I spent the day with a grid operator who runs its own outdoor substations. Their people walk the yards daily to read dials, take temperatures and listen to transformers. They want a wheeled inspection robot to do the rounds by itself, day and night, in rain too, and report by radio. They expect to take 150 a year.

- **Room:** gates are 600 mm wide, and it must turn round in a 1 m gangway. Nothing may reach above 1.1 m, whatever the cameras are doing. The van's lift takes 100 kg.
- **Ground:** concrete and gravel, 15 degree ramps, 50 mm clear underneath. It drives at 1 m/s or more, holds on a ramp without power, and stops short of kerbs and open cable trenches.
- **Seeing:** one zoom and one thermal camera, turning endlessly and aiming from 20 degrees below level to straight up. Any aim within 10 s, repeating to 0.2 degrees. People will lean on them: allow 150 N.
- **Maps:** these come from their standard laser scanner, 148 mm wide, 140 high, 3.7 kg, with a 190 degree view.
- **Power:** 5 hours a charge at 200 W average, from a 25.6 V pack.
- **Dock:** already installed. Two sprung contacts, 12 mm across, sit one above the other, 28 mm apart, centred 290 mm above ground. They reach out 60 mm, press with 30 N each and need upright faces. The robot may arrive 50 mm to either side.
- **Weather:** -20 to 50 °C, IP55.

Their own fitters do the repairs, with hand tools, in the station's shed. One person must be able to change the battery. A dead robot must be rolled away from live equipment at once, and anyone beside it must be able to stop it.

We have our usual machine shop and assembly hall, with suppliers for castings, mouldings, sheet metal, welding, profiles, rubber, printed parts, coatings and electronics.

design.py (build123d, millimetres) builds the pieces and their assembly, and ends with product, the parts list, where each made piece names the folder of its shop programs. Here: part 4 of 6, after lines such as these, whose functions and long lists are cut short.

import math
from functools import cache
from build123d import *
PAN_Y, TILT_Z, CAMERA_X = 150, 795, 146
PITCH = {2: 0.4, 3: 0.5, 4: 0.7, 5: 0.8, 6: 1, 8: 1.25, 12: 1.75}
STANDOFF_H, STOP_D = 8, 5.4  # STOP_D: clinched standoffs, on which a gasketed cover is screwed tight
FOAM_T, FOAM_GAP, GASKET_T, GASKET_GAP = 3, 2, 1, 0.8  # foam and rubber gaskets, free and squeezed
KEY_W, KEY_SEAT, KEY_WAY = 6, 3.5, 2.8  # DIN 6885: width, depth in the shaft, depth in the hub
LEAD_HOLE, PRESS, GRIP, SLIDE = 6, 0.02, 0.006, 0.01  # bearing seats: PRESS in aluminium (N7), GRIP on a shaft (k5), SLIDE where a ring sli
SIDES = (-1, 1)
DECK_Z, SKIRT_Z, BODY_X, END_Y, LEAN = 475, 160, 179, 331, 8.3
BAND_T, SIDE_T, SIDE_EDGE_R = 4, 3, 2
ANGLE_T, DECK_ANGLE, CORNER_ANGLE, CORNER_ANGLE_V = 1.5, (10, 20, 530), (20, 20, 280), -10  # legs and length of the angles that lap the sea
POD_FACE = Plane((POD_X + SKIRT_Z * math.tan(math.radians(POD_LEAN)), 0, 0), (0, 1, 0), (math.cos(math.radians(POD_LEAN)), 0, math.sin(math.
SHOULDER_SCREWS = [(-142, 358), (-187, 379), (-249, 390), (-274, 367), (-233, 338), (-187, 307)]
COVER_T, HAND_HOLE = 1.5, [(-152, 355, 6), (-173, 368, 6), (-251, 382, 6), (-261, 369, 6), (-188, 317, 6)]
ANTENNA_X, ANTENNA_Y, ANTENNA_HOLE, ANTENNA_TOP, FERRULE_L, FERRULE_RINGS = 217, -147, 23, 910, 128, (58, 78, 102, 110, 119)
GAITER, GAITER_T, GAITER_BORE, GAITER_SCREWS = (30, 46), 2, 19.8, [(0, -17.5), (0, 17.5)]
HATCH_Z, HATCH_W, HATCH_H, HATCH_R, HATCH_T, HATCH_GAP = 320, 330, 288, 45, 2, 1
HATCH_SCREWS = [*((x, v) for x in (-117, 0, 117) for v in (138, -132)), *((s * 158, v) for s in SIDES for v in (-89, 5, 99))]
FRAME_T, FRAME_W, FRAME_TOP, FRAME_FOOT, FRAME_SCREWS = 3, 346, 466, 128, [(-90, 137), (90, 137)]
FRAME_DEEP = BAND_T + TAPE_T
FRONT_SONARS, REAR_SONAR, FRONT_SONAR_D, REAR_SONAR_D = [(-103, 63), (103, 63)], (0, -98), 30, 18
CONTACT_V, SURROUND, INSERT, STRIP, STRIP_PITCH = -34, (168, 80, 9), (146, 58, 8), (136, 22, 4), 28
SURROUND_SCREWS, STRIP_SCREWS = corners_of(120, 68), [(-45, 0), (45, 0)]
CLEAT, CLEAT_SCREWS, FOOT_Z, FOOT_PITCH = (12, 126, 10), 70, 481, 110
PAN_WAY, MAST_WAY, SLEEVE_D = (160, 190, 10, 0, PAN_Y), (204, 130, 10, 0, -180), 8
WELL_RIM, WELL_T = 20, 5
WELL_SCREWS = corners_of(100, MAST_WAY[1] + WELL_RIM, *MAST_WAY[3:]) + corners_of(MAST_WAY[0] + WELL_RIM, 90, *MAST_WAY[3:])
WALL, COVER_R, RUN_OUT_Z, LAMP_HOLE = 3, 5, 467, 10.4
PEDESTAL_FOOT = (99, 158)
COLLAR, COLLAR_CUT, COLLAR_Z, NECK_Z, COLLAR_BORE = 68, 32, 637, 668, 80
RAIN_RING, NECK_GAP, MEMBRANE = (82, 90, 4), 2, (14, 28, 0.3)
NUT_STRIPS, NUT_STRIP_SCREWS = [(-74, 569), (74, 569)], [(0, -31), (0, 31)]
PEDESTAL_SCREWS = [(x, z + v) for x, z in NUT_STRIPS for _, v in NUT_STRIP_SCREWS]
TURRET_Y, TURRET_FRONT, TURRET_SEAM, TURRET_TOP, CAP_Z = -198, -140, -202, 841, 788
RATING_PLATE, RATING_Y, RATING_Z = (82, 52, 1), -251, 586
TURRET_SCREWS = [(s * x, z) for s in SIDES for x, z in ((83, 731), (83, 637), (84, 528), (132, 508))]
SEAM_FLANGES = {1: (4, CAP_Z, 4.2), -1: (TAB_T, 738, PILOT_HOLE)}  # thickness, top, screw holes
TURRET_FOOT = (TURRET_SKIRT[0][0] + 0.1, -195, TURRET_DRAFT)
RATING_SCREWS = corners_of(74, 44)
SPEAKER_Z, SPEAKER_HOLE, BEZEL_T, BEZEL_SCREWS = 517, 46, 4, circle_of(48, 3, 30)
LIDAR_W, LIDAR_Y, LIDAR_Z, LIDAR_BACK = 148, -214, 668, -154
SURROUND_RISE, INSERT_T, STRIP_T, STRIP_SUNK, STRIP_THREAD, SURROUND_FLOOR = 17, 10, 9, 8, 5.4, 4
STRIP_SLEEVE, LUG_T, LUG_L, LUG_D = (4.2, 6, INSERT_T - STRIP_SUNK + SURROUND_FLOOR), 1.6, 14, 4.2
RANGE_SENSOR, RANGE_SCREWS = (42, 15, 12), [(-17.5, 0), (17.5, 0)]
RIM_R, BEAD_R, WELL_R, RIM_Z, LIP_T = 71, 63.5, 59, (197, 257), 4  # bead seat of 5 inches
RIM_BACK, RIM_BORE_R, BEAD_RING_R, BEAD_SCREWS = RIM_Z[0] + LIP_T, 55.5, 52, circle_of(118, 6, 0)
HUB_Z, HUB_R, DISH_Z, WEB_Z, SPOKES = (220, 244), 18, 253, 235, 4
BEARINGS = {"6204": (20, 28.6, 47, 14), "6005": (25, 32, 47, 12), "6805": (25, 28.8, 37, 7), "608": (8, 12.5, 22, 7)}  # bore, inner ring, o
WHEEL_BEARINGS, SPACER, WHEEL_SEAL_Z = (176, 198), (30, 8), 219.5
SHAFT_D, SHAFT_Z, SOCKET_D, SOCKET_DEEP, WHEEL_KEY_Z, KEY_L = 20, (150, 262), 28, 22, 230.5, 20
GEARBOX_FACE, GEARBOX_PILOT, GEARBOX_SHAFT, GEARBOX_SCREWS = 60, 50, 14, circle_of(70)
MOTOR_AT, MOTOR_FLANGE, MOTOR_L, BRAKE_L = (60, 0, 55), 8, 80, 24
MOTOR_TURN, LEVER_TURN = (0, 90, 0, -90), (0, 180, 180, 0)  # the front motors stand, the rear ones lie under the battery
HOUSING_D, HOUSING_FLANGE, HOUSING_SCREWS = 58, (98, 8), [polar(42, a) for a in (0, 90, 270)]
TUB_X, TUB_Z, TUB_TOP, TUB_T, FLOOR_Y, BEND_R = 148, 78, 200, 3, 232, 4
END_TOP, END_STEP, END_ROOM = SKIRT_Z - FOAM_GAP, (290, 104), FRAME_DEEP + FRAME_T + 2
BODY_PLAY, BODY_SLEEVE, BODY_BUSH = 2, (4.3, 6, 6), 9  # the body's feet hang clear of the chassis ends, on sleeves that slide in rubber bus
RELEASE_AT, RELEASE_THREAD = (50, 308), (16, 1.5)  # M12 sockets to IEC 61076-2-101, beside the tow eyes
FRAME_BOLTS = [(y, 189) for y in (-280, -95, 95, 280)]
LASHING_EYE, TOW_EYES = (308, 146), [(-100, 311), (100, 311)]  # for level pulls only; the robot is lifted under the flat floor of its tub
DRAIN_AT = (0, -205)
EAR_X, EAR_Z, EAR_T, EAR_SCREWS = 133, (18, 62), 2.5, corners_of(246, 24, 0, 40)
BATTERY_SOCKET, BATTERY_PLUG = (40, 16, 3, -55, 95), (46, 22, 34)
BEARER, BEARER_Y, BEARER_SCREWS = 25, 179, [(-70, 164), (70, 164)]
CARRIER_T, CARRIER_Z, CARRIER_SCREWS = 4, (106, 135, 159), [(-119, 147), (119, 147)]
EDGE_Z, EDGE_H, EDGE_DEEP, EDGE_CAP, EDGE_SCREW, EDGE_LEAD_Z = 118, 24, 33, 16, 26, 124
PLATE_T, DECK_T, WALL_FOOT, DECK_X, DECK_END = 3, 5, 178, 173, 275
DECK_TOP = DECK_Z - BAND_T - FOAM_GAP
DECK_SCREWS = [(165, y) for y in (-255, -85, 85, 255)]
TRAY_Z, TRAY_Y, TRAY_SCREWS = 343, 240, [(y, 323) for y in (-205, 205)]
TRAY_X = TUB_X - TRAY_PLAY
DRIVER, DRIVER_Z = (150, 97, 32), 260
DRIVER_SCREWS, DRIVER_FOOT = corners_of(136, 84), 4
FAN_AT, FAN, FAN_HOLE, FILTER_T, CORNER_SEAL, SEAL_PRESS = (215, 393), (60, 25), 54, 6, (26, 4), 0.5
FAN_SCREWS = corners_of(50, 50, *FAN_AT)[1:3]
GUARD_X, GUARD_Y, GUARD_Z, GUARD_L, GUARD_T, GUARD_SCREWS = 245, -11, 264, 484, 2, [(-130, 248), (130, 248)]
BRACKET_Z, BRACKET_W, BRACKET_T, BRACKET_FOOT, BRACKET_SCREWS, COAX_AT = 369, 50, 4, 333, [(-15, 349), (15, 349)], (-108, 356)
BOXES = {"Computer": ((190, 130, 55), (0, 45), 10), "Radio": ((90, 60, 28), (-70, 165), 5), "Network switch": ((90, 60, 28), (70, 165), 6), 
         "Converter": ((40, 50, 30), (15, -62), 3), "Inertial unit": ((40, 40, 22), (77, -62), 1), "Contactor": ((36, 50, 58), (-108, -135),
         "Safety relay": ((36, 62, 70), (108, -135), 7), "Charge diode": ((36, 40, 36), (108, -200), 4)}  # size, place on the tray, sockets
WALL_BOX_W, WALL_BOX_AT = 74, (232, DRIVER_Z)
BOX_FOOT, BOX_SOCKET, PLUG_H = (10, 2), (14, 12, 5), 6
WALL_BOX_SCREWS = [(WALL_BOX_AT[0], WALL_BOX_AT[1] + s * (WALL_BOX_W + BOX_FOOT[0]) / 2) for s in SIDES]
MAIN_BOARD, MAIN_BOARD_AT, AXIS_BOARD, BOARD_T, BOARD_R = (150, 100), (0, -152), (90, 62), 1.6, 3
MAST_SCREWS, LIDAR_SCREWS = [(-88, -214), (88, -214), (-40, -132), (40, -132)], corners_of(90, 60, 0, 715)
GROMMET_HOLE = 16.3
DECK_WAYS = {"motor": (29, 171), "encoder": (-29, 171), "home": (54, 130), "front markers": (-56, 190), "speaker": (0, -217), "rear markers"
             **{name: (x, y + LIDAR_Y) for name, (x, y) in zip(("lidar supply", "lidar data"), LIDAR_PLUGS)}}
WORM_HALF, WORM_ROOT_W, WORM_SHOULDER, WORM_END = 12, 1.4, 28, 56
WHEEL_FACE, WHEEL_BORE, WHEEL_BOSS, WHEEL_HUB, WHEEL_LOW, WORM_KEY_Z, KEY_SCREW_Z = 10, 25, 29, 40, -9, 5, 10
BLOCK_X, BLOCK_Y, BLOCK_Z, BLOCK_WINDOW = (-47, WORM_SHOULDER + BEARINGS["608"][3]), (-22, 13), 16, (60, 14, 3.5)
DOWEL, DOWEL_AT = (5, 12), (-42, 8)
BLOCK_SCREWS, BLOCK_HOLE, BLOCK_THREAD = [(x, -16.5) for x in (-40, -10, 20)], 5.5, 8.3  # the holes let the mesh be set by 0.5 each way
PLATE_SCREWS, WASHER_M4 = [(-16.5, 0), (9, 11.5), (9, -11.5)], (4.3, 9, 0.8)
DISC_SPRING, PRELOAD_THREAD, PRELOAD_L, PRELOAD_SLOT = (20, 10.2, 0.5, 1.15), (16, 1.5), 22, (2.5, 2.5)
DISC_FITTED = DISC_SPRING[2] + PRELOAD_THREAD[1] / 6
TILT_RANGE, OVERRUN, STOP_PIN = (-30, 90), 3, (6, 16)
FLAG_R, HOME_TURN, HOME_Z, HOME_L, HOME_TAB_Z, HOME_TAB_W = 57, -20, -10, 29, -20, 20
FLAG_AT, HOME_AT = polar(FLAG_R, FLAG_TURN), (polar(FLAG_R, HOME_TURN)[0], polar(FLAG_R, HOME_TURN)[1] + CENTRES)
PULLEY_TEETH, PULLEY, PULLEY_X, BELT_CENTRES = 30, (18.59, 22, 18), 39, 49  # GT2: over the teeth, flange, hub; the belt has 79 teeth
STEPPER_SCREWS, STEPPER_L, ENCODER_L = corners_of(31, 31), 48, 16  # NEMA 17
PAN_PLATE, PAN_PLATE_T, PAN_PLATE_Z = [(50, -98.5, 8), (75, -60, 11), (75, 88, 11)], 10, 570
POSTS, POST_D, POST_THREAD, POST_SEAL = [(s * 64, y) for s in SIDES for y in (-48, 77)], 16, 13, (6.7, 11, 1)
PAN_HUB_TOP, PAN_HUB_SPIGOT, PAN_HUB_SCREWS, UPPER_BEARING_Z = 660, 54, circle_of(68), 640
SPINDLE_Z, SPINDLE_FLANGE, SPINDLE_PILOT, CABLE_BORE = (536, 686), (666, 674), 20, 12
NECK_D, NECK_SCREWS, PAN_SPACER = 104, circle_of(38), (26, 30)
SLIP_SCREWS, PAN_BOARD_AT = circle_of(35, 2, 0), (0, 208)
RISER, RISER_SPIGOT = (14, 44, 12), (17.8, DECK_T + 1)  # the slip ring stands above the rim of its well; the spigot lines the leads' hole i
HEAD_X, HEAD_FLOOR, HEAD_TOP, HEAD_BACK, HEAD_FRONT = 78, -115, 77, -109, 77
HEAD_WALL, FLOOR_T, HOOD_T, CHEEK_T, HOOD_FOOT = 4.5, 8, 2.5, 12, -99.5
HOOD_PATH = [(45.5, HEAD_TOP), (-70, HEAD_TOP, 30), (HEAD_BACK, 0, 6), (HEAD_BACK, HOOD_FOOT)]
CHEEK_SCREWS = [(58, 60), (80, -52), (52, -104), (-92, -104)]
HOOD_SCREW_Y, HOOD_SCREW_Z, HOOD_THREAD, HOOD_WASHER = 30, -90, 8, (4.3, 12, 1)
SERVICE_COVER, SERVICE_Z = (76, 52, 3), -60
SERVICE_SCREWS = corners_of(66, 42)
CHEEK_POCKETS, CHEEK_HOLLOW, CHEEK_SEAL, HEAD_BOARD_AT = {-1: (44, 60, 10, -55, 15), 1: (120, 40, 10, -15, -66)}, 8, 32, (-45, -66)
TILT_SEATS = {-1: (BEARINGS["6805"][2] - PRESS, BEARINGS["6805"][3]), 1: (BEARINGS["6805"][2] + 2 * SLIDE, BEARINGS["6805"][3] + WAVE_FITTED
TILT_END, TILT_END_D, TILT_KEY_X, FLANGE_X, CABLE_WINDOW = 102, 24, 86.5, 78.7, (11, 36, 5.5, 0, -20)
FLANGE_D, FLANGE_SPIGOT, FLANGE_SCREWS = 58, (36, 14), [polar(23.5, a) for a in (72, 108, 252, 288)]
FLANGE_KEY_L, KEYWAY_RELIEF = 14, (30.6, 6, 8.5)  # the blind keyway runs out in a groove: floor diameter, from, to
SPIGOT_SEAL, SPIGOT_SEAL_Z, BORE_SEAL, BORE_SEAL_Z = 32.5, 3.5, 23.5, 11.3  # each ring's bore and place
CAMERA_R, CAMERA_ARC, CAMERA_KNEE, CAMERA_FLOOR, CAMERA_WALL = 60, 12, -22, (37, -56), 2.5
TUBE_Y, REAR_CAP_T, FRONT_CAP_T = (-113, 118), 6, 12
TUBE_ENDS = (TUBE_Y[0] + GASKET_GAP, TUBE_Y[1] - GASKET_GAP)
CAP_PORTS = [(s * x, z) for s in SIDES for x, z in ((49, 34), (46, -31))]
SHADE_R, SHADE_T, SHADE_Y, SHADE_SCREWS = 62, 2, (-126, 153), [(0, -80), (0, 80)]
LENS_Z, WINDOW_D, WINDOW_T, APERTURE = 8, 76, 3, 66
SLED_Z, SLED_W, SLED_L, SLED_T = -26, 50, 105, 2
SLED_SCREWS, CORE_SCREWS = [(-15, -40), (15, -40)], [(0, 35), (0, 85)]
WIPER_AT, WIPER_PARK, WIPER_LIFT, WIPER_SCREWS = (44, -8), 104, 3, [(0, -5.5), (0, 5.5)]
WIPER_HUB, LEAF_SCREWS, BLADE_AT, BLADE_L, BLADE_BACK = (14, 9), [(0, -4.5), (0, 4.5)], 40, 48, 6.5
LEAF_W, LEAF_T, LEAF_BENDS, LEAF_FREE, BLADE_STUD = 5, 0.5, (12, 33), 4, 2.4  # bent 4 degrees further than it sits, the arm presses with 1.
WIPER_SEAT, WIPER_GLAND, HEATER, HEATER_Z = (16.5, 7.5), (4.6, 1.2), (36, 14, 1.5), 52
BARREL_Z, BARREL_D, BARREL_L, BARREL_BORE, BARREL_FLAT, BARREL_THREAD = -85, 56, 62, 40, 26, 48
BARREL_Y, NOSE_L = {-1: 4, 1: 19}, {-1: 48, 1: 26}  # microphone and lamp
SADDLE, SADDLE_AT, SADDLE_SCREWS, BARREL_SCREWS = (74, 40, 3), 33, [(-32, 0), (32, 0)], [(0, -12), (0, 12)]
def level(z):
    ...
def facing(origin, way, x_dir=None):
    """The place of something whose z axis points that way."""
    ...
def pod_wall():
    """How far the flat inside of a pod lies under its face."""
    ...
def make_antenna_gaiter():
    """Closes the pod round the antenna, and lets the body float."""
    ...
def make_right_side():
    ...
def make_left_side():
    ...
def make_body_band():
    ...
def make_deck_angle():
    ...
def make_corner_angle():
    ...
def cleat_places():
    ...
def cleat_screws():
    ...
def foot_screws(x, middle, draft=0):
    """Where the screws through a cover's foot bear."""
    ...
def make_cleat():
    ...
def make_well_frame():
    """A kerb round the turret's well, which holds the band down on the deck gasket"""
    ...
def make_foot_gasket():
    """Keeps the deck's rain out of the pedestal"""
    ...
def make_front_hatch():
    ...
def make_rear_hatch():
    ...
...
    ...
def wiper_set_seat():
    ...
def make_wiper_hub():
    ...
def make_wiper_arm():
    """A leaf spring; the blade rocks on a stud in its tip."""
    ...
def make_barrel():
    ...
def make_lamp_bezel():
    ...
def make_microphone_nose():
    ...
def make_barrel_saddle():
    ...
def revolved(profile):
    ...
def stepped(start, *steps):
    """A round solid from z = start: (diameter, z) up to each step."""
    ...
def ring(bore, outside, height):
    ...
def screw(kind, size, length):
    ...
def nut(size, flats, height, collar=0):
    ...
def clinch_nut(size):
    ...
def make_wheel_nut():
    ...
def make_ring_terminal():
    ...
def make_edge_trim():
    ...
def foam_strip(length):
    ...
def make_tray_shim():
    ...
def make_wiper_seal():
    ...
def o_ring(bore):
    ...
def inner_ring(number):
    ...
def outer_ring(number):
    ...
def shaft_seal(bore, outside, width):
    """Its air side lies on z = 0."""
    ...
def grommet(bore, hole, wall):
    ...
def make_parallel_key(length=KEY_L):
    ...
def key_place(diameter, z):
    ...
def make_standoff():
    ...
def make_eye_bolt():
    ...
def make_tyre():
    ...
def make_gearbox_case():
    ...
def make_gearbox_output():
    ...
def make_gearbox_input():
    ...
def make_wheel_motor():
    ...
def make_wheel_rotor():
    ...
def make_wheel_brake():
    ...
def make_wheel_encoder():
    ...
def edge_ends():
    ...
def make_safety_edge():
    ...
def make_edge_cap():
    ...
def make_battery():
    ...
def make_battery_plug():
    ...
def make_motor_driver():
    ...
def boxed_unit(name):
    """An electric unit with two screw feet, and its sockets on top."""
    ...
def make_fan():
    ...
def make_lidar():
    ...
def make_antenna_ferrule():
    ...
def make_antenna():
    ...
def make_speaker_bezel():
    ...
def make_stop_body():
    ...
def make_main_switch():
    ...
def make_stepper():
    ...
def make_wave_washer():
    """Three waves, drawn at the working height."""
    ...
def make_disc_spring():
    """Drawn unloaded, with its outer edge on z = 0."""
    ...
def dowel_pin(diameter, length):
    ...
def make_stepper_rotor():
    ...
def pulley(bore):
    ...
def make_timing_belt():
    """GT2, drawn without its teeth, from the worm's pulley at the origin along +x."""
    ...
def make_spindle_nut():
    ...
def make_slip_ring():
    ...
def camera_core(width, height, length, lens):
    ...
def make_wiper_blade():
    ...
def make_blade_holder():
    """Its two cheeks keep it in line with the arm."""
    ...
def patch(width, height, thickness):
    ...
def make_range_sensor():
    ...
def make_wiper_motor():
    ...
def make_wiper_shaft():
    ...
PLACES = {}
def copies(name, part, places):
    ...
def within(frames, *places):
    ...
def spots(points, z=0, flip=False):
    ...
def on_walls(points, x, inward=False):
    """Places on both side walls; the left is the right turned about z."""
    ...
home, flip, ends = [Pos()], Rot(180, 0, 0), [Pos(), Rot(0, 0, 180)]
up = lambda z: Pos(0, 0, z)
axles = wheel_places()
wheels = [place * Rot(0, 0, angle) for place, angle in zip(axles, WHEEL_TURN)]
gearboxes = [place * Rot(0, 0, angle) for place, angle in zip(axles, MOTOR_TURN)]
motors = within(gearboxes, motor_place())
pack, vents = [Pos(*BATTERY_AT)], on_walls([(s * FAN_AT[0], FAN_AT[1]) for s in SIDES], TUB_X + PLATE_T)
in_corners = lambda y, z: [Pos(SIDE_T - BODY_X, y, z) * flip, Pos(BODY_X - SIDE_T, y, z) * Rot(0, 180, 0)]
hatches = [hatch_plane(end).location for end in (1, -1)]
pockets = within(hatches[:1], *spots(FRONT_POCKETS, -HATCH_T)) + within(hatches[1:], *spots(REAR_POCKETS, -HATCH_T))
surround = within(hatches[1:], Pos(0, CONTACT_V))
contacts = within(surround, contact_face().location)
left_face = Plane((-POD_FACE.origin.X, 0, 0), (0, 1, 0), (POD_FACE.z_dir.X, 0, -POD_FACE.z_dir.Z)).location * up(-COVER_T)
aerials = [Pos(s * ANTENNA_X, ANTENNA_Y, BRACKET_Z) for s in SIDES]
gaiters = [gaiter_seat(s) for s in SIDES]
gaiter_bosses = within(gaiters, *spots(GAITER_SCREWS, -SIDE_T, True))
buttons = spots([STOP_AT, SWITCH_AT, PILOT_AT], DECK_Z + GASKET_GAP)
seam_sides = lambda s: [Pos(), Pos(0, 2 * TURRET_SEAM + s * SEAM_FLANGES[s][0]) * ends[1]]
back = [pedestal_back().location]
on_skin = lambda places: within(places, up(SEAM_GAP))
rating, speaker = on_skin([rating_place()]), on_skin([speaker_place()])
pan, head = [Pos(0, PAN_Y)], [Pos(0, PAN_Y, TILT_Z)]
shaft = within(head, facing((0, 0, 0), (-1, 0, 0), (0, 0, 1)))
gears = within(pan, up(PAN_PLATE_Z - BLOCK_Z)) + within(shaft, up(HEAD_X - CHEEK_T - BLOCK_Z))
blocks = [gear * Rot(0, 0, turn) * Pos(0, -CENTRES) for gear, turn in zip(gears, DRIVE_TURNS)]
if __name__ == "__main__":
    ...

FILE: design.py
    slip_ring = within(pan, up(DECK_TOP + RISER[2]))
    worms = within(blocks, Plane.YZ.location)
    steppers = within(worms, Pos(0, -BELT_CENTRES, BLOCK_X[1]))
    axis_boards = [Pos(*PAN_BOARD_AT, DECK_TOP - DECK_T) * flip, head[0] * facing((HEAD_X - CHEEK_T, *HEAD_BOARD_AT), (-1, 0, 0))]
    standoffs = spots(board_holes(MAIN_BOARD, *MAIN_BOARD_AT), TRAY_Z) + within(axis_boards, *spots(board_holes(AXIS_BOARD)))
    service = within(head, facing((0, HEAD_BACK - GASKET_GAP, SERVICE_Z), (0, -1, 0)))
    cameras = within(head, *[Pos(s * CAMERA_X, 0, 0) for s in SIDES])
    flanges = [camera * flange_place(s) for s, camera in zip(SIDES, cameras)]
    front_y = TUBE_Y[1] + FRONT_CAP_T
    panes = within(cameras, facing((0, front_y - WINDOW_T, LENS_Z), (0, 1, 0)))
    barrels = [camera * facing((0, BARREL_Y[s], BARREL_Z), (0, 1, 0), (0, 0, 1)) for s, camera in zip(SIDES, cameras)]
    saddles = [camera * Pos(0, BARREL_Y[s] + SADDLE_AT, CAMERA_FLOOR[1]) for s, camera in zip(SIDES, cameras)]
    pivot = within(cameras[1:], facing((WIPER_AT[0], front_y, WIPER_AT[1]), (0, 1, 0)))
    wiper = within(pivot, Rot(0, 0, -WIPER_PARK) * up(WIPER_LIFT))
    on_frames = lambda points, x, way=1: [facing((s * x, y, z), (s * way, 0, 0)) for s in SIDES for y, z in points]
    wall_boxes = [facing((s * TUB_X, *WALL_BOX_AT), (-s, 0, 0), (0, 0, s)) for s in SIDES]
    bracket_screws = [(y + ANTENNA_Y, z) for y, z in BRACKET_SCREWS]
    guard_screws, driver_screws = [(y + GUARD_Y, z) for y, z in GUARD_SCREWS], [(y, z + DRIVER_Z) for y, z in DRIVER_SCREWS]
    strip_seats = within(contacts, *spots(strip_screws(), -INSERT_T - SURROUND_FLOOR, True))
    wall_x, end_face = TUB_X + PLATE_T, lambda points, y, way=1: within(ends, *[facing((x, y, z), (0, way, 0)) for x, z in points])
    cap, button, sunk, tapping = (lambda size, length, kind=kind: screw(kind, size, length) for kind in ("ISO4762", "ISO7380", "ISO10642", "TAPPING"))
    assembly = Compound(children=[
        *copies("Chassis tub", make_chassis_tub(), home),  # Chassis tub
        *copies("Chassis end", make_chassis_end(), ends),  # Chassis end
        *copies("Corner filler", make_corner_filler(), within(ends, *[Pos(s * (TUB_X - TUB_T / 2), 0) for s in SIDES])),  # Corner filler
        *copies("Cross member", make_cross_member(), within(pack, *ends)),  # Cross member
        *copies("Cross member nut", clinch_nut(4), within(PLACES["Cross member"], *spots(BEARER_SCREWS, -PLATE_T - TUB_T, True))),  # Cross member nut
        *copies("Chassis nut M6", clinch_nut(6), within(axles, *spots(HOUSING_SCREWS, TUB_X - TUB_T, True))),  # Chassis nut M6
        *copies("Chassis nut M5", clinch_nut(5), on_walls(FRAME_BOLTS, TUB_X - TUB_T, True)),  # Chassis nut M5
        *copies("Bumper nut", clinch_nut(6), end_face(CARRIER_SCREWS, END_Y - TUB_T, -1)),  # Bumper nut
        *copies("Eye bolt", make_eye_bolt(), on_walls([(s * LASHING_EYE[0], LASHING_EYE[1]) for s in SIDES], TUB_X) + within(ends, *spots(TOW_EYES, END_STEP[1], True))),  # Eye bolt
        *copies("Eye nut", nut(8, 13, 6.8, 2.4), within(PLACES["Eye bolt"], up(-TUB_T) * flip)),  # Eye nut
        *copies("Drain plug", stepped(-3, (17, 0), (12.3, TUB_T), (13.2, TUB_T + 1.5)), spots([DRAIN_AT], TUB_Z)),  # Drain plug
        *copies("Edge bush", ring(3, LEAD_HOLE + 0.2, 14), end_face([(0, EDGE_LEAD_Z)], END_Y, -1)),  # Edge bush
        *copies("Release socket", stepped(-15, (RELEASE_THREAD[0], 0), (20, 4), (12, 13)), within(ends, *spots([RELEASE_AT], END_STEP[1], True))),  # Release socket
        *copies("Release nut", nut(RELEASE_THREAD[0], 19, 3), within(PLACES["Release socket"], up(-TUB_T) * flip)),  # Release nut
        *copies("Release cap", revolved([(6, 4), (7.5, 4), (7.5, 15, 1), (0, 15), (0, 13.5), (6, 13.5)]), PLACES["Release socket"]),  # Release cap
        *copies("Bearing housing", make_bearing_housing(), axles),  # Bearing housing
        *copies("Wheel bearing outer", outer_ring("6204"), within(axles, *map(up, WHEEL_BEARINGS))),  # Wheel bearing outer
        *copies("Wheel bearing inner", inner_ring("6204"), within(axles, *map(up, WHEEL_BEARINGS))),  # Wheel bearing inner
        *copies("Wheel seal", shaft_seal(30, 47, 7), within(axles, up(WHEEL_SEAL_Z) * flip)),  # Wheel seal
        *copies("Wheel shaft", make_wheel_shaft(), wheels),  # Wheel shaft
        *copies("Wheel spacer", make_wheel_spacer(), within(wheels, *[up(z + BEARINGS["6204"][3]) for z in WHEEL_BEARINGS])),  # Wheel spacer
        *copies("Wheel key", make_parallel_key(), within(wheels, key_place(SHAFT_D, WHEEL_KEY_Z))),  # Wheel key
        *copies("Rim", make_rim(), wheels),  # Rim
        *copies("Tyre", make_tyre(), wheels),  # Tyre
        *copies("Bead ring", make_bead_ring(), within(wheels, up(RIM_Z[0]))),  # Bead ring
        *copies("Bead screw", cap(4, 12), within(wheels, *spots(BEAD_SCREWS, RIM_Z[0], True))),  # Bead screw
        *copies("Wheel washer", ring(13, 24, 2.5), within(wheels, up(HUB_Z[1]))),  # Wheel washer
        *copies("Wheel nut", make_wheel_nut(), within(wheels, up(HUB_Z[1] + 2.5))),  # Wheel nut
        *copies("Housing screw", cap(6, 16), within(axles, *spots(HOUSING_SCREWS, TUB_X + HOUSING_FLANGE[1]))),  # Housing screw
        *copies("Gearbox case", make_gearbox_case(), gearboxes),  # Gearbox case
        *copies("Gearbox output", make_gearbox_output(), wheels),  # Gearbox output
        *copies("Gearbox input", make_gearbox_input(), motors),  # Gearbox input
        *copies("Gearbox screw", cap(5, 20), within(axles, *spots(GEARBOX_SCREWS, TUB_X + HOUSING_FLANGE[1]))),  # Gearbox screw
        *copies("Wheel motor", make_wheel_motor(), motors),  # Wheel motor
        *copies("Wheel rotor", make_wheel_rotor(), motors),  # Wheel rotor
        *copies("Wheel brake", make_wheel_brake(), [place * up(MOTOR_L) * Rot(0, 0, angle) for place, angle in zip(motors, LEVER_TURN)]),  # Wheel brake
        *copies("Wheel encoder", make_wheel_encoder(), within(motors, up(MOTOR_L + BRAKE_L))),  # Wheel encoder
        *copies("Motor screw", cap(5, 16), within(motors, *spots(GEARBOX_SCREWS, MOTOR_FLANGE))),  # Motor screw
        *copies("Battery tray", make_battery_tray(), pack),  # Battery tray
        *copies("Battery tray screw", sunk(4, 10), within(PLACES["Cross member"], *spots(BEARER_SCREWS, -0.1))),  # Battery tray screw
        *copies("Battery nut", clinch_nut(5), within(within(pack, battery_back(EAR_T).location), *spots(EAR_SCREWS, -PLATE_T, True))),  # Battery nut
        *copies("Battery", make_battery(), pack),  # Battery
        *copies("Battery screw", button(5, 10), within(within(pack, battery_back().location), *spots(EAR_SCREWS))),  # Battery screw
        *copies("Battery plug", make_battery_plug(), within(pack, battery_back().location * Pos(*BATTERY_SOCKET[3:]))),  # Battery plug
        *copies("Left frame", make_left_frame(), home),  # Left frame
        *copies("Right frame", make_right_frame(), home),  # Right frame
        *copies("Frame nut", clinch_nut(5), within(ends[::-1], *spots(DECK_SCREWS, DECK_TOP - DECK_T - PLATE_T, True))),  # Frame nut
        *copies("Frame screw", cap(5, 10), on_walls(FRAME_BOLTS, wall_x)),  # Frame screw
        *copies("Motor driver", make_motor_driver(), on_walls([(0, DRIVER_Z)], TUB_X, True)),  # Motor driver
        *copies("Driver nut", clinch_nut(4), on_walls(driver_screws, wall_x)),  # Driver nut
        *copies("Driver screw", cap(4, 10), on_walls(driver_screws, TUB_X - DRIVER_FOOT, True)),  # Driver screw
        *copies("Brake chopper", boxed_unit("Brake chopper"), wall_boxes[:1]),  # Brake chopper
        *copies("Brake relay", boxed_unit("Brake relay"), wall_boxes[1:]),  # Brake relay
        *copies("Wall unit nut", clinch_nut(4), on_frames(WALL_BOX_SCREWS, wall_x)),  # Wall unit nut
        *copies("Wall unit screw", cap(4, 8), on_frames(WALL_BOX_SCREWS, TUB_X - BOX_FOOT[1], -1)),  # Wall unit screw
        *copies("Fan", make_fan(), on_frames([FAN_AT], TUB_X, -1)),  # Fan
        *copies("Fan nut", clinch_nut(4), on_frames(FAN_SCREWS, wall_x)),  # Fan nut
        *copies("Fan screw", cap(4, 30), on_frames(FAN_SCREWS, TUB_X - FAN[1], -1)),  # Fan screw
        *copies("Air filter", make_air_filter(), vents),  # Air filter
        *copies("Vent cowl", make_vent_cowl(), vents),  # Vent cowl
        *copies("Mudguard", make_mudguard(), within([Pos(0, GUARD_Y)], *ends[::-1])),  # Mudguard
        *copies("Mudguard nut", clinch_nut(4), on_frames(guard_screws, TUB_X, -1)),  # Mudguard nut
        *copies("Mudguard screw", cap(4, 8), on_frames(guard_screws, wall_x + GUARD_T)),  # Mudguard screw
        *copies("Air dam", make_air_dam(), ends[::-1]),  # Air dam
        *copies("Corner seal", make_corner_seal(), [Pos(s * (wall_x + CORNER_SEAL[1] / 2), 0) * end for s in SIDES for end in ends]),  # Corner seal
        *copies("Corner plug", make_corner_plug(), PLACES["Corner seal"]),  # Corner plug
        *copies("Tub seal", make_tub_seal(), [Pos(s * (TUB_X + PLATE_T / 2), 0) * end for s in SIDES for end in ends]),  # Tub seal
        *copies("Grommet", grommet(4.4, 10, PLATE_T), on_frames([COAX_AT], TUB_X)),  # Grommet
        *copies("Bracket nut", clinch_nut(4), on_frames(bracket_screws, TUB_X, -1)),  # Bracket nut
        *copies("Antenna bracket", make_antenna_bracket(), within([Pos(0, ANTENNA_Y)], *ends[::-1])),  # Antenna bracket
        *copies("Bracket screw", cap(4, 10), on_frames(bracket_screws, wall_x + BRACKET_T)),  # Bracket screw
        *copies("Antenna socket", stepped(-20, (9, -8), (21, -BRACKET_T), (15.9, 14)), aerials),  # Antenna socket
        *copies("Antenna nut", nut(15.9, 19, 3), aerials),  # Antenna nut
        *copies("Antenna ferrule", make_antenna_ferrule(), aerials),  # Antenna ferrule
        *copies("Antenna", make_antenna(), aerials),  # Antenna
        *copies("Electronics tray", make_electronics_tray(), home),  # Electronics tray
        *copies("Tray nut", clinch_nut(5), on_walls(TRAY_SCREWS, wall_x)),  # Tray nut
        *copies("Unit nut", clinch_nut(4), spots(box_screws(), TRAY_Z - PLATE_T, True)),  # Unit nut
        *copies("Edge trim", make_edge_trim(), tray_ways()),  # Edge trim
        *copies("Tray shim", make_tray_shim(), [facing((s * TRAY_X, y, z), (s, 0, 0), (0, -y, 0)) for s in SIDES for y, z in TRAY_SCREWS]),  # Tray shim
        *copies("Tray screw", cap(5, 10), on_walls(TRAY_SCREWS, TRAY_X - PLATE_T, True)),  # Tray screw
        *copies("Computer", boxed_unit("Computer"), spots([BOXES["Computer"][1]], TRAY_Z)),  # Computer
        *copies("Radio", boxed_unit("Radio"), spots([BOXES["Radio"][1]], TRAY_Z)),  # Radio
        *copies("Network switch", boxed_unit("Network switch"), spots([BOXES["Network switch"][1]], TRAY_Z)),  # Network switch
        *copies("Stabiliser", boxed_unit("Stabiliser"), spots([BOXES["Stabiliser"][1]], TRAY_Z)),  # Stabiliser
        *copies("Converter", boxed_unit("Converter"), spots([BOXES["Converter"][1]], TRAY_Z)),  # Converter
        *copies("Inertial unit", boxed_unit("Inertial unit"), spots([BOXES["Inertial unit"][1]], TRAY_Z)),  # Inertial unit
        *copies("Contactor", boxed_unit("Contactor"), spots([BOXES["Contactor"][1]], TRAY_Z)),  # Contactor
        *copies("Fuse holder", boxed_unit("Fuse holder"), spots([BOXES["Fuse holder"][1]], TRAY_Z)),  # Fuse holder
        *copies("Safety relay", boxed_unit("Safety relay"), spots([BOXES["Safety relay"][1]], TRAY_Z)),  # Safety relay
        *copies("Charge diode", boxed_unit("Charge diode"), spots([BOXES["Charge diode"][1]], TRAY_Z)),  # Charge diode
        *copies("Unit screw", cap(4, 8), spots(box_screws(), TRAY_Z + BOX_FOOT[1])),  # Unit screw
        *copies("Standoff", make_standoff(), standoffs),  # Standoff
        *copies("Main board", make_main_board(), spots([MAIN_BOARD_AT], TRAY_Z + STANDOFF_H)),  # Main board
        *copies("Axis board", make_axis_board(), within(axis_boards, up(STANDOFF_H))),  # Axis board
        *copies("Board screw", cap(3, 6), within(standoffs, up(STANDOFF_H + BOARD_T))),  # Board screw
        *copies("Deck plate", make_deck_plate(), home),  # Deck plate
        *copies("Deck gasket", make_deck_gasket(), [up(DECK_TOP)]),  # Deck gasket
        *copies("Deck grommet", grommet(4.2, GROMMET_HOLE, DECK_T), spots(DECK_WAYS.values(), DECK_TOP - DECK_T)),  # Deck grommet
        *copies("Deck screw", sunk(5, 12), within(ends, *spots(DECK_SCREWS, DECK_TOP))),  # Deck screw
        *copies("Body band", make_body_band(), home),  # Body band
        *copies("Left side", make_left_side(), home),  # Left side
        *copies("Right side", make_right_side(), home),  # Right side
        *copies("Deck angle", make_deck_angle(), in_corners(0, DECK_Z - BAND_T)),  # Deck angle
        *copies("Corner angle", make_corner_angle(), within(hatches, *in_corners(CORNER_ANGLE_V, -FRAME_DEEP - FRAME_T))),  # Corner angle
        *copies("Front left grille", make_front_left_grille(), home),  # Front left grille
        *copies("Rear left grille", make_rear_left_grille(), home),  # Rear left grille
        *copies("Front right grille", make_front_right_grille(), home),  # Front right grille
        *copies("Rear right grille", make_rear_right_grille(), home),  # Rear right grille
        *copies("Shoulder cover", make_shoulder_cover(), [left_face, POD_FACE.location]),  # Shoulder cover
        *copies("Shoulder screw", tapping(2.9, 9.5), within([left_face], *spots(SHOULDER_SCREWS, 0, True)) + within([POD_FACE.location], *spots(SHOULDER_SCREWS, COVER_T))),  # Shoulder screw
        *copies("Antenna gaiter", make_antenna_gaiter(), gaiters),  # Antenna gaiter
        *copies("Gaiter screw", tapping(2.9, 9.5), within(gaiters, *spots(GAITER_SCREWS, GAITER_T - 0.3))),  # Gaiter screw
        *copies("Hatch frame", make_hatch_frame(), ends),  # Hatch frame
        *copies("Frame tape", make_frame_tape(), within(hatches, up(-FRAME_DEEP))),  # Frame tape
        *copies("Hatch standoff", ring(3, STOP_D, FRAME_T + FRAME_DEEP - HATCH_T), within(hatches, *spots(HATCH_SCREWS, -FRAME_DEEP - FRAME_T))),  # Hatch standoff
        *copies("Skirt seal", foam_strip(2 * TUB_X), within(ends, Pos(0, END_Y - FOAM_T / 2, END_TOP))),  # Skirt seal
        *copies("Body nut", clinch_nut(4), end_face(FRAME_SCREWS, END_Y - TUB_T - BODY_PLAY - FRAME_T, -1)),  # Body nut
        *copies("Body bush", ring(BODY_SLEEVE[1] - 0.2, BODY_BUSH + 0.2, TUB_T), end_face(FRAME_SCREWS, END_Y - TUB_T)),  # Body bush
        *copies("Body sleeve", ring(*BODY_SLEEVE), end_face(FRAME_SCREWS, END_Y - TUB_T - BODY_PLAY)),  # Body sleeve
        *copies("Body screw", button(4, 12), within(PLACES["Body sleeve"], up(BODY_SLEEVE[2]))),  # Body screw
        *copies("Cleat", make_cleat(), [Pos(x, y, DECK_Z) for x, y in cleat_places()]),  # Cleat
        *copies("Cleat sleeve", ring(4.3, SLEEVE_D, BAND_T + FOAM_GAP), spots(cleat_screws(), DECK_TOP)),  # Cleat sleeve
        *copies("Cleat screw", sunk(4, 20), spots(cleat_screws(), DECK_Z + CLEAT[2])),  # Cleat screw
        *copies("Well frame", make_well_frame(), [up(DECK_Z)]),  # Well frame
        *copies("Well sleeve", ring(4.3, SLEEVE_D, BAND_T + FOAM_GAP), spots(WELL_SCREWS, DECK_TOP)),  # Well sleeve
        *copies("Well screw", button(4, 16), spots(WELL_SCREWS, DECK_Z + WELL_T)),  # Well screw
        *copies("Button gasket", ring(22, 26, GASKET_T), within(buttons, up(-GASKET_GAP))),  # Button gasket
        *copies("Emergency stop body", make_stop_body(), buttons[:1]),  # Emergency stop body
        *copies("Emergency stop head", revolved([(0, 15), (13, 15), (13, 22), (17, 23), (17, 30, 3), (0, 30)]), buttons[:1]),  # Emergency stop head
        *copies("Main switch", make_main_switch(), buttons[1:2]),  # Main switch
        *copies("Pilot bezel", stepped(-30, (20, -14), (22, 0), (26, 3)), buttons[2:]),  # Pilot bezel
        *copies("Pilot lamp", revolved([(0, 3), (10, 3), (10, 20, 9), (0, 20)]), buttons[2:]),  # Pilot lamp
        *copies("Button nut", nut(22, 26, 4), within(buttons, up(-BAND_T - GASKET_GAP) * flip * Rot(0, 0, 30))),  # Button nut
        *copies("Hatch gasket", make_hatch_gasket(), hatches),  # Hatch gasket
        *copies("Front hatch", make_front_hatch(), hatches[:1]),  # Front hatch
        *copies("Rear hatch", make_rear_hatch(), hatches[1:]),  # Rear hatch
        *copies("Hatch screw", button(3, 6), within(hatches, *spots(HATCH_SCREWS))),  # Hatch screw
        *copies("Sonar gasket", ring(FRONT_SONAR_D, 41, GASKET_T), within(hatches[:1], *spots(FRONT_SONARS))),  # Sonar gasket
        *copies("Front sonar", stepped(-28, (FRONT_SONAR_D, 0), (42, 1.5)), within(hatches[:1], *spots(FRONT_SONARS, GASKET_GAP))),  # Front sonar
        *copies("Front sonar nut", nut(FRONT_SONAR_D, 36, 5), within(hatches[:1], *spots(FRONT_SONARS, -HATCH_T, True))),  # Front sonar nut
        *copies("Collar gasket", ring(REAR_SONAR_D, 38, GASKET_T), within(hatches[1:], Pos(*REAR_SONAR))),  # Collar gasket
        *copies("Sonar collar", make_sonar_collar(), within(hatches[1:], Pos(*REAR_SONAR, GASKET_GAP))),  # Sonar collar
        *copies("Rear sonar", stepped(-30, (REAR_SONAR_D, 12.5)), PLACES["Sonar collar"]),  # Rear sonar
        *copies("Rear sonar nut", nut(REAR_SONAR_D, 24, 4), within(hatches[1:], *spots([REAR_SONAR], -HATCH_T, True))),  # Rear sonar nut
        *copies("Sensor pocket", make_sensor_pocket(), pockets),  # Sensor pocket
        *copies("Range sensor", make_range_sensor(), within(pockets, sensor_seat())),  # Range sensor
        *copies("Range screw", tapping(2.9, 9.5), within(PLACES["Range sensor"], *spots(RANGE_SCREWS, 2))),  # Range screw
        *copies("Contact surround", make_contact_surround(), surround),  # Contact surround
        *copies("Surround screw", tapping(2.9, 9.5), within(surround, *spots(SURROUND_SCREWS, -HATCH_T, True))),  # Surround screw
        *copies("Contact insert", make_contact_insert(), contacts),  # Contact insert
        *copies("Charging strip", make_charging_strip(), within(contacts, *[Pos(0, s * STRIP_PITCH / 2, -STRIP_SUNK) for s in SIDES])),  # Charging strip
        *copies("Strip sleeve", ring(*STRIP_SLEEVE), within(strip_seats, up(-STRIP_SLEEVE[2]))),  # Strip sleeve
        *copies("Strip washer", ring(*WASHER_M4), within(strip_seats[::2], up(0), up(WASHER_M4[2]))),  # Strip washer
        *copies("Ring terminal", make_ring_terminal(), within(strip_seats[1::2], ends[1])),  # Ring terminal
        *copies("Strip screw", cap(4, 12), within(strip_seats, up(LUG_T))),  # Strip screw
        *copies("Bumper carrier", make_bumper_carrier(), ends),  # Bumper carrier
        *copies("Bumper gusset", make_bumper_gusset(), within(within(ends, up(CARRIER_Z[1] - CARRIER_T / 2)), Pos(), Rot(0, 180, 0))),  # Bumper gusset
        *copies("Safety edge", make_safety_edge(), ends),  # Safety edge
        *copies("Edge cap", make_edge_cap(), within(ends, *[plane.location for plane in edge_ends()])),  # Edge cap
        *copies("Edge screw", button(4, 10), within(ends, *edge_screws())),  # Edge screw
        *copies("Bumper screw", button(6, 12), end_face(CARRIER_SCREWS, END_Y + CARRIER_T)),  # Bumper screw
        *copies("Lidar mast", make_lidar_mast(), home),  # Lidar mast
        *copies("Mast screw", cap(5, 10), spots(MAST_SCREWS, DECK_TOP + PLATE_T)),  # Mast screw
        *copies("Lidar", make_lidar(), [Pos(0, LIDAR_Y)]),  # Lidar
        *copies("Lidar screw", button(6, 12), [facing((x, LIDAR_BACK + PLATE_T, z), (0, 1, 0)) for x, z in LIDAR_SCREWS]),  # Lidar screw
        *copies("Turret front", make_turret_front(), home),  # Turret front
        *copies("Turret rear", make_turret_rear(), home),  # Turret rear
        *copies("Turret cap", make_turret_cap(), home),  # Turret cap
        *copies("Front seam flange", make_front_seam_flange(), seam_sides(1)),  # Front seam flange
        *copies("Rear seam flange", make_rear_seam_flange(), seam_sides(-1)),  # Rear seam flange
        *copies("Cap tab", make_cap_tab(), within(cap_screws(), up(-WALL) * flip)),  # Cap tab
        *copies("Glare shield", make_glare_shield(), home),  # Glare shield
        *copies("Slot baffle", make_slot_baffle(), seam_sides(1)),  # Slot baffle
        *copies("Status window", make_status_window(), home),  # Status window
        *copies("Turret screw", tapping(3.5, 13), [facing((x, TURRET_SEAM + SEAM_FLANGES[1][0], z), (0, 1, 0)) for x, z in TURRET_SCREWS]),  # Turret screw
        *copies("Cap screw", tapping(3.5, 9.5), cap_screws()),  # Cap screw
        *copies("Rating plate", make_rating_plate(), rating),  # Rating plate
        *copies("Rating screw", tapping(2.9, 9.5), within(rating, *spots(RATING_SCREWS, RATING_PLATE[2]))),  # Rating screw
        *copies("Screw boss", make_screw_boss(), within(PLACES["Shoulder screw"], up(-COVER_T - pod_wall()) * flip) + within([rating_place()], *spots(RATING_SCREWS, -WALL, True)) + gaiter_bosses),  # Screw boss
        *copies("Speaker bezel", make_speaker_bezel(), speaker),  # Speaker bezel
        *copies("Bezel screw", cap(2, 3), within(speaker, *spots(BEZEL_SCREWS, BEZEL_T))),  # Bezel screw
        *copies("Speaker", stepped(-23, (30, -18), (40, 2)), speaker),  # Speaker
        *copies("Speaker nut", ring(SPEAKER_HOLE, 54, 5), [speaker_place() * up(-WALL) * flip]),  # Speaker nut
        *copies("Marker lamp", revolved([(0, -9), (5.1, -9), (5.1, 0), (7, 0), (6.5, 2), (4, 2), (4, 0), (0, 0)]), on_skin(pedestal_lamps() + turret_lamps())),  # Marker lamp
        *copies("Marker lens", stepped(0, (8, 2.2)), PLACES["Marker lamp"]),  # Marker lens
        *copies("Foot gasket", make_foot_gasket(), [up(DECK_Z)]),  # Foot gasket
        *copies("Pedestal", make_pedestal(), home),  # Pedestal
        *copies("Rain ring", make_rain_ring(), within(pan, up(NECK_Z))),  # Rain ring

        *copies("Vent membrane", patch(*MEMBRANE), slot_backs()),  # Vent membrane
        *copies("Nut strip", make_nut_strip(), within(back, *spots(NUT_STRIPS, -WALL))),  # Nut strip
        *copies("Pedestal gasket", make_pedestal_gasket(), back),  # Pedestal gasket
        *copies("Pedestal cover", make_pedestal_cover(), within(back, up(GASKET_GAP))),  # Pedestal cover
        *copies("Pedestal screw", button(4, 10), within(back, *spots(PEDESTAL_SCREWS, GASKET_GAP + HATCH_T))),  # Pedestal screw
        *copies("Foot screw", button(4, 12), on_skin(foot_screws(*PEDESTAL_FOOT) + foot_screws(*TURRET_FOOT))),  # Foot screw
        *copies("Slip ring riser", make_slip_ring_riser(), within(pan, up(DECK_TOP))),  # Slip ring riser
        *copies("Slip ring", make_slip_ring(), slip_ring),  # Slip ring
        *copies("Slip ring rotor", stepped(27, (11.96, 48), (9.3, 66)), slip_ring),  # Slip ring rotor
        *copies("Rotor coupling", ring(9, CABLE_BORE + 0.3, 10), within(pan, up(SPINDLE_Z[0]))),  # Rotor coupling
        *copies("Slip ring screw", cap(3, 20), within(slip_ring, *spots(SLIP_SCREWS, 2.5))),  # Slip ring screw
        *copies("Pan post", make_pan_post(), within(pan, *spots(POSTS, DECK_TOP))),  # Pan post
        *copies("Post seal", ring(*POST_SEAL), within(pan, *spots(POSTS, DECK_TOP - DECK_T, True))),  # Post seal
        *copies("Post screw", cap(6, 16), within(PLACES["Post seal"], up(POST_SEAL[2]))),  # Post screw
        *copies("Pan plate", make_pan_plate(), within(pan, up(PAN_PLATE_Z))),  # Pan plate
        *copies("Pan plate screw", cap(6, 20), within(pan, *spots(POSTS, PAN_PLATE_Z + PAN_PLATE_T))),  # Pan plate screw
        *copies("Pan hub", make_pan_hub(), pan),  # Pan hub
        *copies("Pan hub screw", cap(5, 16), within(pan, *spots(PAN_HUB_SCREWS, PAN_PLATE_Z + PAN_PLATE_T + 8))),  # Pan hub screw
        *copies("Pan bearing outer", outer_ring("6005"), within(pan, up(PAN_PLATE_Z), up(UPPER_BEARING_Z))),  # Pan bearing outer
        *copies("Pan bearing inner", inner_ring("6005"), PLACES["Pan bearing outer"]),  # Pan bearing inner
        *copies("Pan seal", shaft_seal(30, 47, 7), within(pan, up(PAN_HUB_TOP) * flip)),  # Pan seal
        *copies("Pan spindle", make_pan_spindle(), pan),  # Pan spindle
        *copies("Pan spacer", make_pan_spacer(), within(pan, up(PAN_PLATE_Z + BEARINGS["6005"][3]))),  # Pan spacer
        *copies("Spindle nut", make_spindle_nut(), within(gears[:1], up(WHEEL_LOW) * flip)),  # Spindle nut
        *copies("Worm wheel", make_worm_wheel(), gears),  # Worm wheel
        *copies("Worm wheel key", make_parallel_key(), within(gears, key_place(WHEEL_BORE, WORM_KEY_Z))),  # Worm wheel key
        *copies("Key screw", screw("ISO4026", 4, 5), within(gears, facing((WHEEL_HUB / 2, 0, KEY_SCREW_Z), (1, 0, 0)))),  # Key screw
        *copies("Flag screw", cap(4, 8), within(gears, *spots([FLAG_AT], -WHEEL_FACE / 2, True))),  # Flag screw
        *copies("Stop pin", dowel_pin(*STOP_PIN), within(within(gears[1:], up(-STOP_PIN[1] / 2)), *spots(stop_pins()[:1], WHEEL_FACE / 2), *spots(stop_pins()[1:], BLOCK_Z))),  # Stop pin
        *copies("Worm block", make_worm_block(), blocks),  # Worm block
        *copies("Block dowel", dowel_pin(*DOWEL), within(blocks, Pos(*DOWEL_AT, BLOCK_Z - DOWEL[1] / 2))),  # Block dowel
        *copies("Block washer", ring(*WASHER_M4), within(blocks, *spots(BLOCK_SCREWS, -BLOCK_Z, True))),  # Block washer
        *copies("Block screw", cap(4, 40), within(PLACES["Block washer"], up(WASHER_M4[2]))),  # Block screw
        *copies("Worm", make_worm(), worms),  # Worm
        *copies("Worm bearing outer", outer_ring("608"), within(worms, up(-BLOCK_X[1]), up(WORM_SHOULDER))),  # Worm bearing outer
        *copies("Worm bearing inner", inner_ring("608"), PLACES["Worm bearing outer"]),  # Worm bearing inner
        *copies("Disc spring", make_disc_spring(), within(worms, up(-BLOCK_X[1]) * flip)),  # Disc spring
        *copies("Preload screw", make_preload_screw(), within(worms, up(-BLOCK_X[1] - DISC_FITTED))),  # Preload screw
        *copies("Preload nut", nut(PRELOAD_THREAD[0], 24, 8), within(worms, up(BLOCK_X[0]) * flip)),  # Preload nut
        *copies("Motor plate", make_motor_plate(), within(worms, up(BLOCK_X[1]))),  # Motor plate
        *copies("Motor plate screw", button(4, 10), within(worms, *spots(PLATE_SCREWS, BLOCK_X[1] + PLATE_T))),  # Motor plate screw
        *copies("Stepper", make_stepper(), steppers),  # Stepper
        *copies("Stepper rotor", make_stepper_rotor(), steppers),  # Stepper rotor
        *copies("Stepper screw", button(3, 6), within(steppers, *spots(STEPPER_SCREWS, PLATE_T))),  # Stepper screw
        *copies("Motor pulley", pulley(5), within(steppers, up(PULLEY_X - BLOCK_X[1]) * Rot(0, 0, 180))),  # Motor pulley
        *copies("Worm pulley", pulley(8), within(worms, up(PULLEY_X) * Rot(0, 0, 180))),  # Worm pulley
        *copies("Motor pulley screw", screw("ISO4026", 3, 5), within(PLACES["Motor pulley"], facing((7, 0, 3.5), (1, 0, 0)))),  # Motor pulley screw
        *copies("Worm pulley screw", screw("ISO4026", 3, 5), within(PLACES["Worm pulley"], facing((8.5, 0, 3.5), (1, 0, 0)))),  # Worm pulley screw
        *copies("Timing belt", make_timing_belt(), within(worms, up(PULLEY_X + 11.5) * Rot(0, 0, -90))),  # Timing belt
        *copies("Home sensor", stepped(0, (8, HOME_L)), within(blocks, *spots([HOME_AT], HOME_Z, True))),  # Home sensor
        *copies("Home sensor nut", nut(8, 11, 3), within(blocks, *spots([HOME_AT], HOME_TAB_Z), *spots([HOME_AT], HOME_TAB_Z - PLATE_T, True))),  # Home sensor nut
        *copies("Neck", make_neck(), pan),  # Neck
        *copies("Head shell", make_head_shell(), head),  # Head shell
        *copies("Neck screw", cap(5, 25), within(head, *spots(NECK_SCREWS, HEAD_FLOOR + FLOOR_T))),  # Neck screw
        *copies("Left cheek", make_left_cheek(), head),  # Left cheek
        *copies("Right cheek", make_right_cheek(), head),  # Right cheek
        *copies("Cheek screw", sunk(4, 20), within(head, *[facing((s * HEAD_X, y, z), (s, 0, 0)) for s in SIDES for y, z in CHEEK_SCREWS])),  # Cheek screw
        *copies("Tilt bearing outer", outer_ring("6805"), within(head, *[facing((s * (HEAD_X - CHEEK_T), 0, 0), (s, 0, 0)) for s in SIDES])),  # Tilt bearing outer
        *copies("Tilt bearing inner", inner_ring("6805"), PLACES["Tilt bearing outer"]),  # Tilt bearing inner
        *copies("Wave washer", make_wave_washer(), within(head, facing((HEAD_X - CHEEK_T + TILT_SEATS[1][1], 0, 0), (-1, 0, 0)))),  # Wave washer
        *copies("Tilt seal", shaft_seal(25, CHEEK_SEAL, 4), within(head, *[facing((s * HEAD_X, 0, 0), (-s, 0, 0)) for s in SIDES])),  # Tilt seal
        *copies("Tilt shaft", make_tilt_shaft(), shaft),  # Tilt shaft
        *copies("Head hood", make_head_hood(), head),  # Head hood
        *copies("Hood seal", foam_strip(2 * HEAD_X), within(head, facing((0, HOOD_PATH[0][0] + FOAM_GAP, HEAD_TOP - FOAM_T / 2), (0, -1, 0)), Pos(0, HEAD_BACK + FOAM_T / 2, HOOD_FOOT - FOAM_GAP))),  # Hood seal
        *copies("Hood washer", ring(*HOOD_WASHER), within(head, *hood_screws())),  # Hood washer
        *copies("Hood screw", button(4, 10), within(PLACES["Hood washer"], up(HOOD_WASHER[2]))),  # Hood screw
        *copies("Service nut", clinch_nut(3), within(service, *spots(SERVICE_SCREWS, -GASKET_GAP - HOOD_T, True))),  # Service nut
        *copies("Service gasket", make_service_gasket(), service),  # Service gasket
        *copies("Service cover", make_service_cover(), service),  # Service cover
        *copies("Service screw", button(3, 8), within(service, *spots(SERVICE_SCREWS, COVER_T))),  # Service screw
        *copies("Flange key", make_parallel_key(FLANGE_KEY_L), within(shaft, *[key_place(*seat[:2]) for seat in tilt_keys()[1:]])),  # Flange key
        *copies("Tilt flange", make_tilt_flange(), flanges),  # Tilt flange
        *copies("Flange spigot seal", o_ring(SPIGOT_SEAL), within(flanges, up(SPIGOT_SEAL_Z))),  # Flange spigot seal
        *copies("Flange bore seal", o_ring(BORE_SEAL), within(flanges, up(BORE_SEAL_Z))),  # Flange bore seal
        *copies("Flange screw", sunk(4, 12), within(flanges, *spots(FLANGE_SCREWS, FLANGE_X - CAMERA_X + CAMERA_R, True))),  # Flange screw
        *copies("Flange set screw", screw("ISO4026", 4, 12), within(flanges, facing((TILT_END_D / 2 - KEY_SEAT + KEY_W + 12, 0, (FLANGE_X - CAMERA_X + CAMERA_R) / 2), (1, 0, 0)))),  # Flange set screw
        *copies("Thermal tube", make_thermal_tube(), cameras[:1]),  # Thermal tube
        *copies("Zoom tube", make_zoom_tube(), cameras[1:]),  # Zoom tube
        *copies("Camera gasket", make_camera_gasket(), within(cameras, *[facing((0, (cap_y + tube_y) / 2, 0), (0, -1, 0)) for cap_y, tube_y in zip(TUBE_Y, TUBE_ENDS)])),  # Camera gasket
        *copies("Thermal front", make_thermal_front(), cameras[:1]),  # Thermal front
        *copies("Zoom front", make_zoom_front(), cameras[1:]),  # Zoom front
        *copies("Front screw", cap(3, 16), within(cameras, *[facing((x, front_y - 3, z), (0, 1, 0)) for x, z in CAP_PORTS])),  # Front screw
        *copies("Rear cap", make_rear_cap(), cameras),  # Rear cap
        *copies("Rear screw", sunk(3, 12), within(cameras, *[facing((x, TUBE_Y[0] - REAR_CAP_T, z), (0, -1, 0)) for x, z in CAP_PORTS])),  # Rear screw
        *copies("Thermal shade", make_thermal_shade(), cameras[:1]),  # Thermal shade
        *copies("Zoom shade", make_zoom_shade(), cameras[1:]),  # Zoom shade
        *copies("Shade screw", button(3, 8), within(cameras, *spots(SHADE_SCREWS, CAMERA_ARC + SHADE_R + SHADE_T))),  # Shade screw
        *copies("Camera sled", make_camera_sled(), cameras),  # Camera sled
        *copies("Sled screw", button(3, 8), within(cameras, *[facing((x, TUBE_Y[1] - SLED_T, z), (0, -1, 0)) for x, z in SLED_SCREWS])),  # Sled screw
        *copies("Thermal camera", camera_core(56, 62, 85, 44), cameras[:1]),  # Thermal camera
        *copies("Zoom camera", camera_core(54, 64, 100, 50), cameras[1:]),  # Zoom camera
        *copies("Core screw", button(3, 8), within(cameras, *spots(CORE_SCREWS, SLED_Z - SLED_T, True))),  # Core screw
        *copies("Window ring", make_window_ring(), panes[:1]),  # Window ring
        *copies("Germanium window", stepped(2, (38, 4)), panes[:1]),  # Germanium window
        *copies("Zoom window", stepped(0, (WINDOW_D - 1, WINDOW_T)), panes[1:]),  # Zoom window
        *copies("Window heater", patch(*HEATER), within(cameras, facing((0, TUBE_Y[1], HEATER_Z), (0, -1, 0)))),  # Window heater
        *copies("Wiper motor", make_wiper_motor(), within(pivot, up(-4.5))),  # Wiper motor
        *copies("Wiper shaft", make_wiper_shaft(), within(wiper, up(-4.5 - WIPER_LIFT))),  # Wiper shaft
        *copies("Wiper seal", make_wiper_seal(), within(pivot, up(WIPER_SEAT[1] + WIPER_GLAND[1] / 2 - FRONT_CAP_T))),  # Wiper seal
        *copies("Wiper motor screw", cap(2, 8), within(pivot, *spots(WIPER_SCREWS))),  # Wiper motor screw
        *copies("Wiper hub", make_wiper_hub(), wiper),  # Wiper hub
        *copies("Wiper arm", make_wiper_arm(), wiper),  # Wiper arm
        *copies("Wiper arm screw", cap(2, 4), within(wiper, *spots(LEAF_SCREWS, WIPER_HUB[1] + LEAF_T))),  # Wiper arm screw
        *copies("Wiper set screw", screw("ISO4026", 2, 6), within(wiper, wiper_set_seat().location)),  # Wiper set screw
        *copies("Wiper blade", make_wiper_blade(), wiper),  # Wiper blade
        *copies("Blade holder", make_blade_holder(), within(wiper, Pos(BLADE_AT, 0))),  # Blade holder
        *copies("Barrel", make_barrel(), barrels),  # Barrel
        *copies("Microphone nose", make_microphone_nose(), within(barrels[:1], up(BARREL_L))),  # Microphone nose
        *copies("Lamp bezel", make_lamp_bezel(), within(barrels[1:], up(BARREL_L))),  # Lamp bezel
        *copies("Microphone", stepped(-12, (9.9, -4), (14, -2)), within(barrels[:1], up(BARREL_L + NOSE_L[-1]))),  # Microphone
        *copies("Lamp module", revolved([(0, 6), (19.5, 6), (19.5, 9), (8, 9), (8, 50), (19, 70), (17.5, 70), (5, 54), (0, 54)]), barrels[1:]),  # Lamp module
        *copies("Lamp window", stepped(-4, (50, -1)), within(barrels[1:], up(BARREL_L + NOSE_L[1]))),  # Lamp window
        *copies("Barrel saddle", make_barrel_saddle(), saddles),  # Barrel saddle
        *copies("Cable bush", ring(3, LEAD_HOLE + 0.2, 14), within(saddles, up(-8.5))),  # Cable bush
        *copies("Barrel screw", sunk(4, 8), within(saddles, *spots(BARREL_SCREWS))),  # Barrel screw
        *copies("Saddle screw", button(4, 8), within(saddles, *spots(SADDLE_SCREWS, -SADDLE[2], True))),  # Saddle screw
    ])

    # What each piece is made of, or bought as
    def made(material, finish, **more):
        return {"material": material, "finish": finish, **more}

    def std(name, **more):
        return {"bought": name, **more}

    def unit(name, material, finish, grams, threads=()):
        return {"bought": name, "material": material, "finish": finish, "grams": grams, **({"threads": threads} if threads else {})}

    def male(d, start, end, pitch=None):
        return [{"male": True, "d": d, "pitch": pitch or PITCH[d], "from": [0, 0, start], "to": [0, 0, end]}]

    def female(d, points, plane, depth, pitch=None):
        return [{"male": False, "d": d, "pitch": pitch or PITCH[d], "from": plane.from_local_coords((x, y, 0)), "to": plane.from_local_coords((x, y, -depth))} for x, y in points]

    def lock_nut(d, pitch, height, grams):
        return unit(f"panel nut {d} x {pitch}, {height} high", "brass", "nickel", grams, female(d, [(0, 0)], level(height), height, pitch))

    def seal(bore, outside, width, grams):
        return unit(f"rotary shaft seal {bore} x {outside} x {width}, type A, nbr", "rubber", "black rubber", grams)

    def flat_seal(bore, outside, grams):
        return unit(f"flat rubber gasket {bore} x {outside} x {GASKET_T}", "rubber EPDM", "black rubber", grams)

    def toothed(bore, grams):
        hub = PULLEY[2]
        return unit(f"timing pulley GT2, {PULLEY_TEETH} teeth, 6 mm belt, bore {bore}", "aluminium 6061", "aluminium", grams, female(3, [(0, 3.5)], Plane.YZ.offset(hub / 2), (hub - bore) / 2))

    WHITE, GREY, BLACK, ANODISED, A2, FLAKE = "#f3f3ee paint", "#d9dbd0 paint", "black paint", "black anodised aluminium", "stainless steel", "black zinc flake"
    SHEET = made("aluminium 5052-H32", "aluminium")
    KEY = unit("parallel key DIN6885 A 6 x 6 x 20, steel C45", "steel C45", "steel", 5)
    BUSH = unit("rubber cable bush 6 x 3, 14 long", "rubber EPDM", "black rubber", 0.4)
    SLEEVE = unit("aluminium round spacer M4 x 6, plain, outside 8", "aluminium", "aluminium", 0.6)
    FOAM, RUBBER = made("foam", "black rubber"), made("rubber EPDM", "black rubber")
    SERVO = "brushless servo motor 60 mm, 24 V 200 W, 3000 rpm, 0.64 N m, with encoder of 1000 lines and spring brake 0.5 N m with latching hand release"
    GEARBOX = "right-angle planetary gearbox 60 mm, 30:1, 40 N m"
    STEPPER = "NEMA stepper motor 17, 42 x 48, D shaft 5, 0.6 N m, 1.2 A, with encoder of 1000 lines and index"
    WIPER_MOTOR = "gear motor 16 mm, 24 V, 30 rpm, 0.3 N m, with encoder and suppression capacitor"
    BLADE = "wiper blade for camera housings, 48 long, rubber in a clip-on holder"
    SLIP_RING = "capsule slip ring 25 mm, two Ethernet channels and 10 ways of 2 A, leads with 1.25 mm plugs"
    STOP = "emergency stop button 22 mm, 34 mm head, twist release, 2 NC"
    EDGE = "safety edge 33 x 24 on an aluminium rail, with end caps"
    AERIAL = "glass-fibre rod antenna 5.8 GHz 12 dBi, N plug"
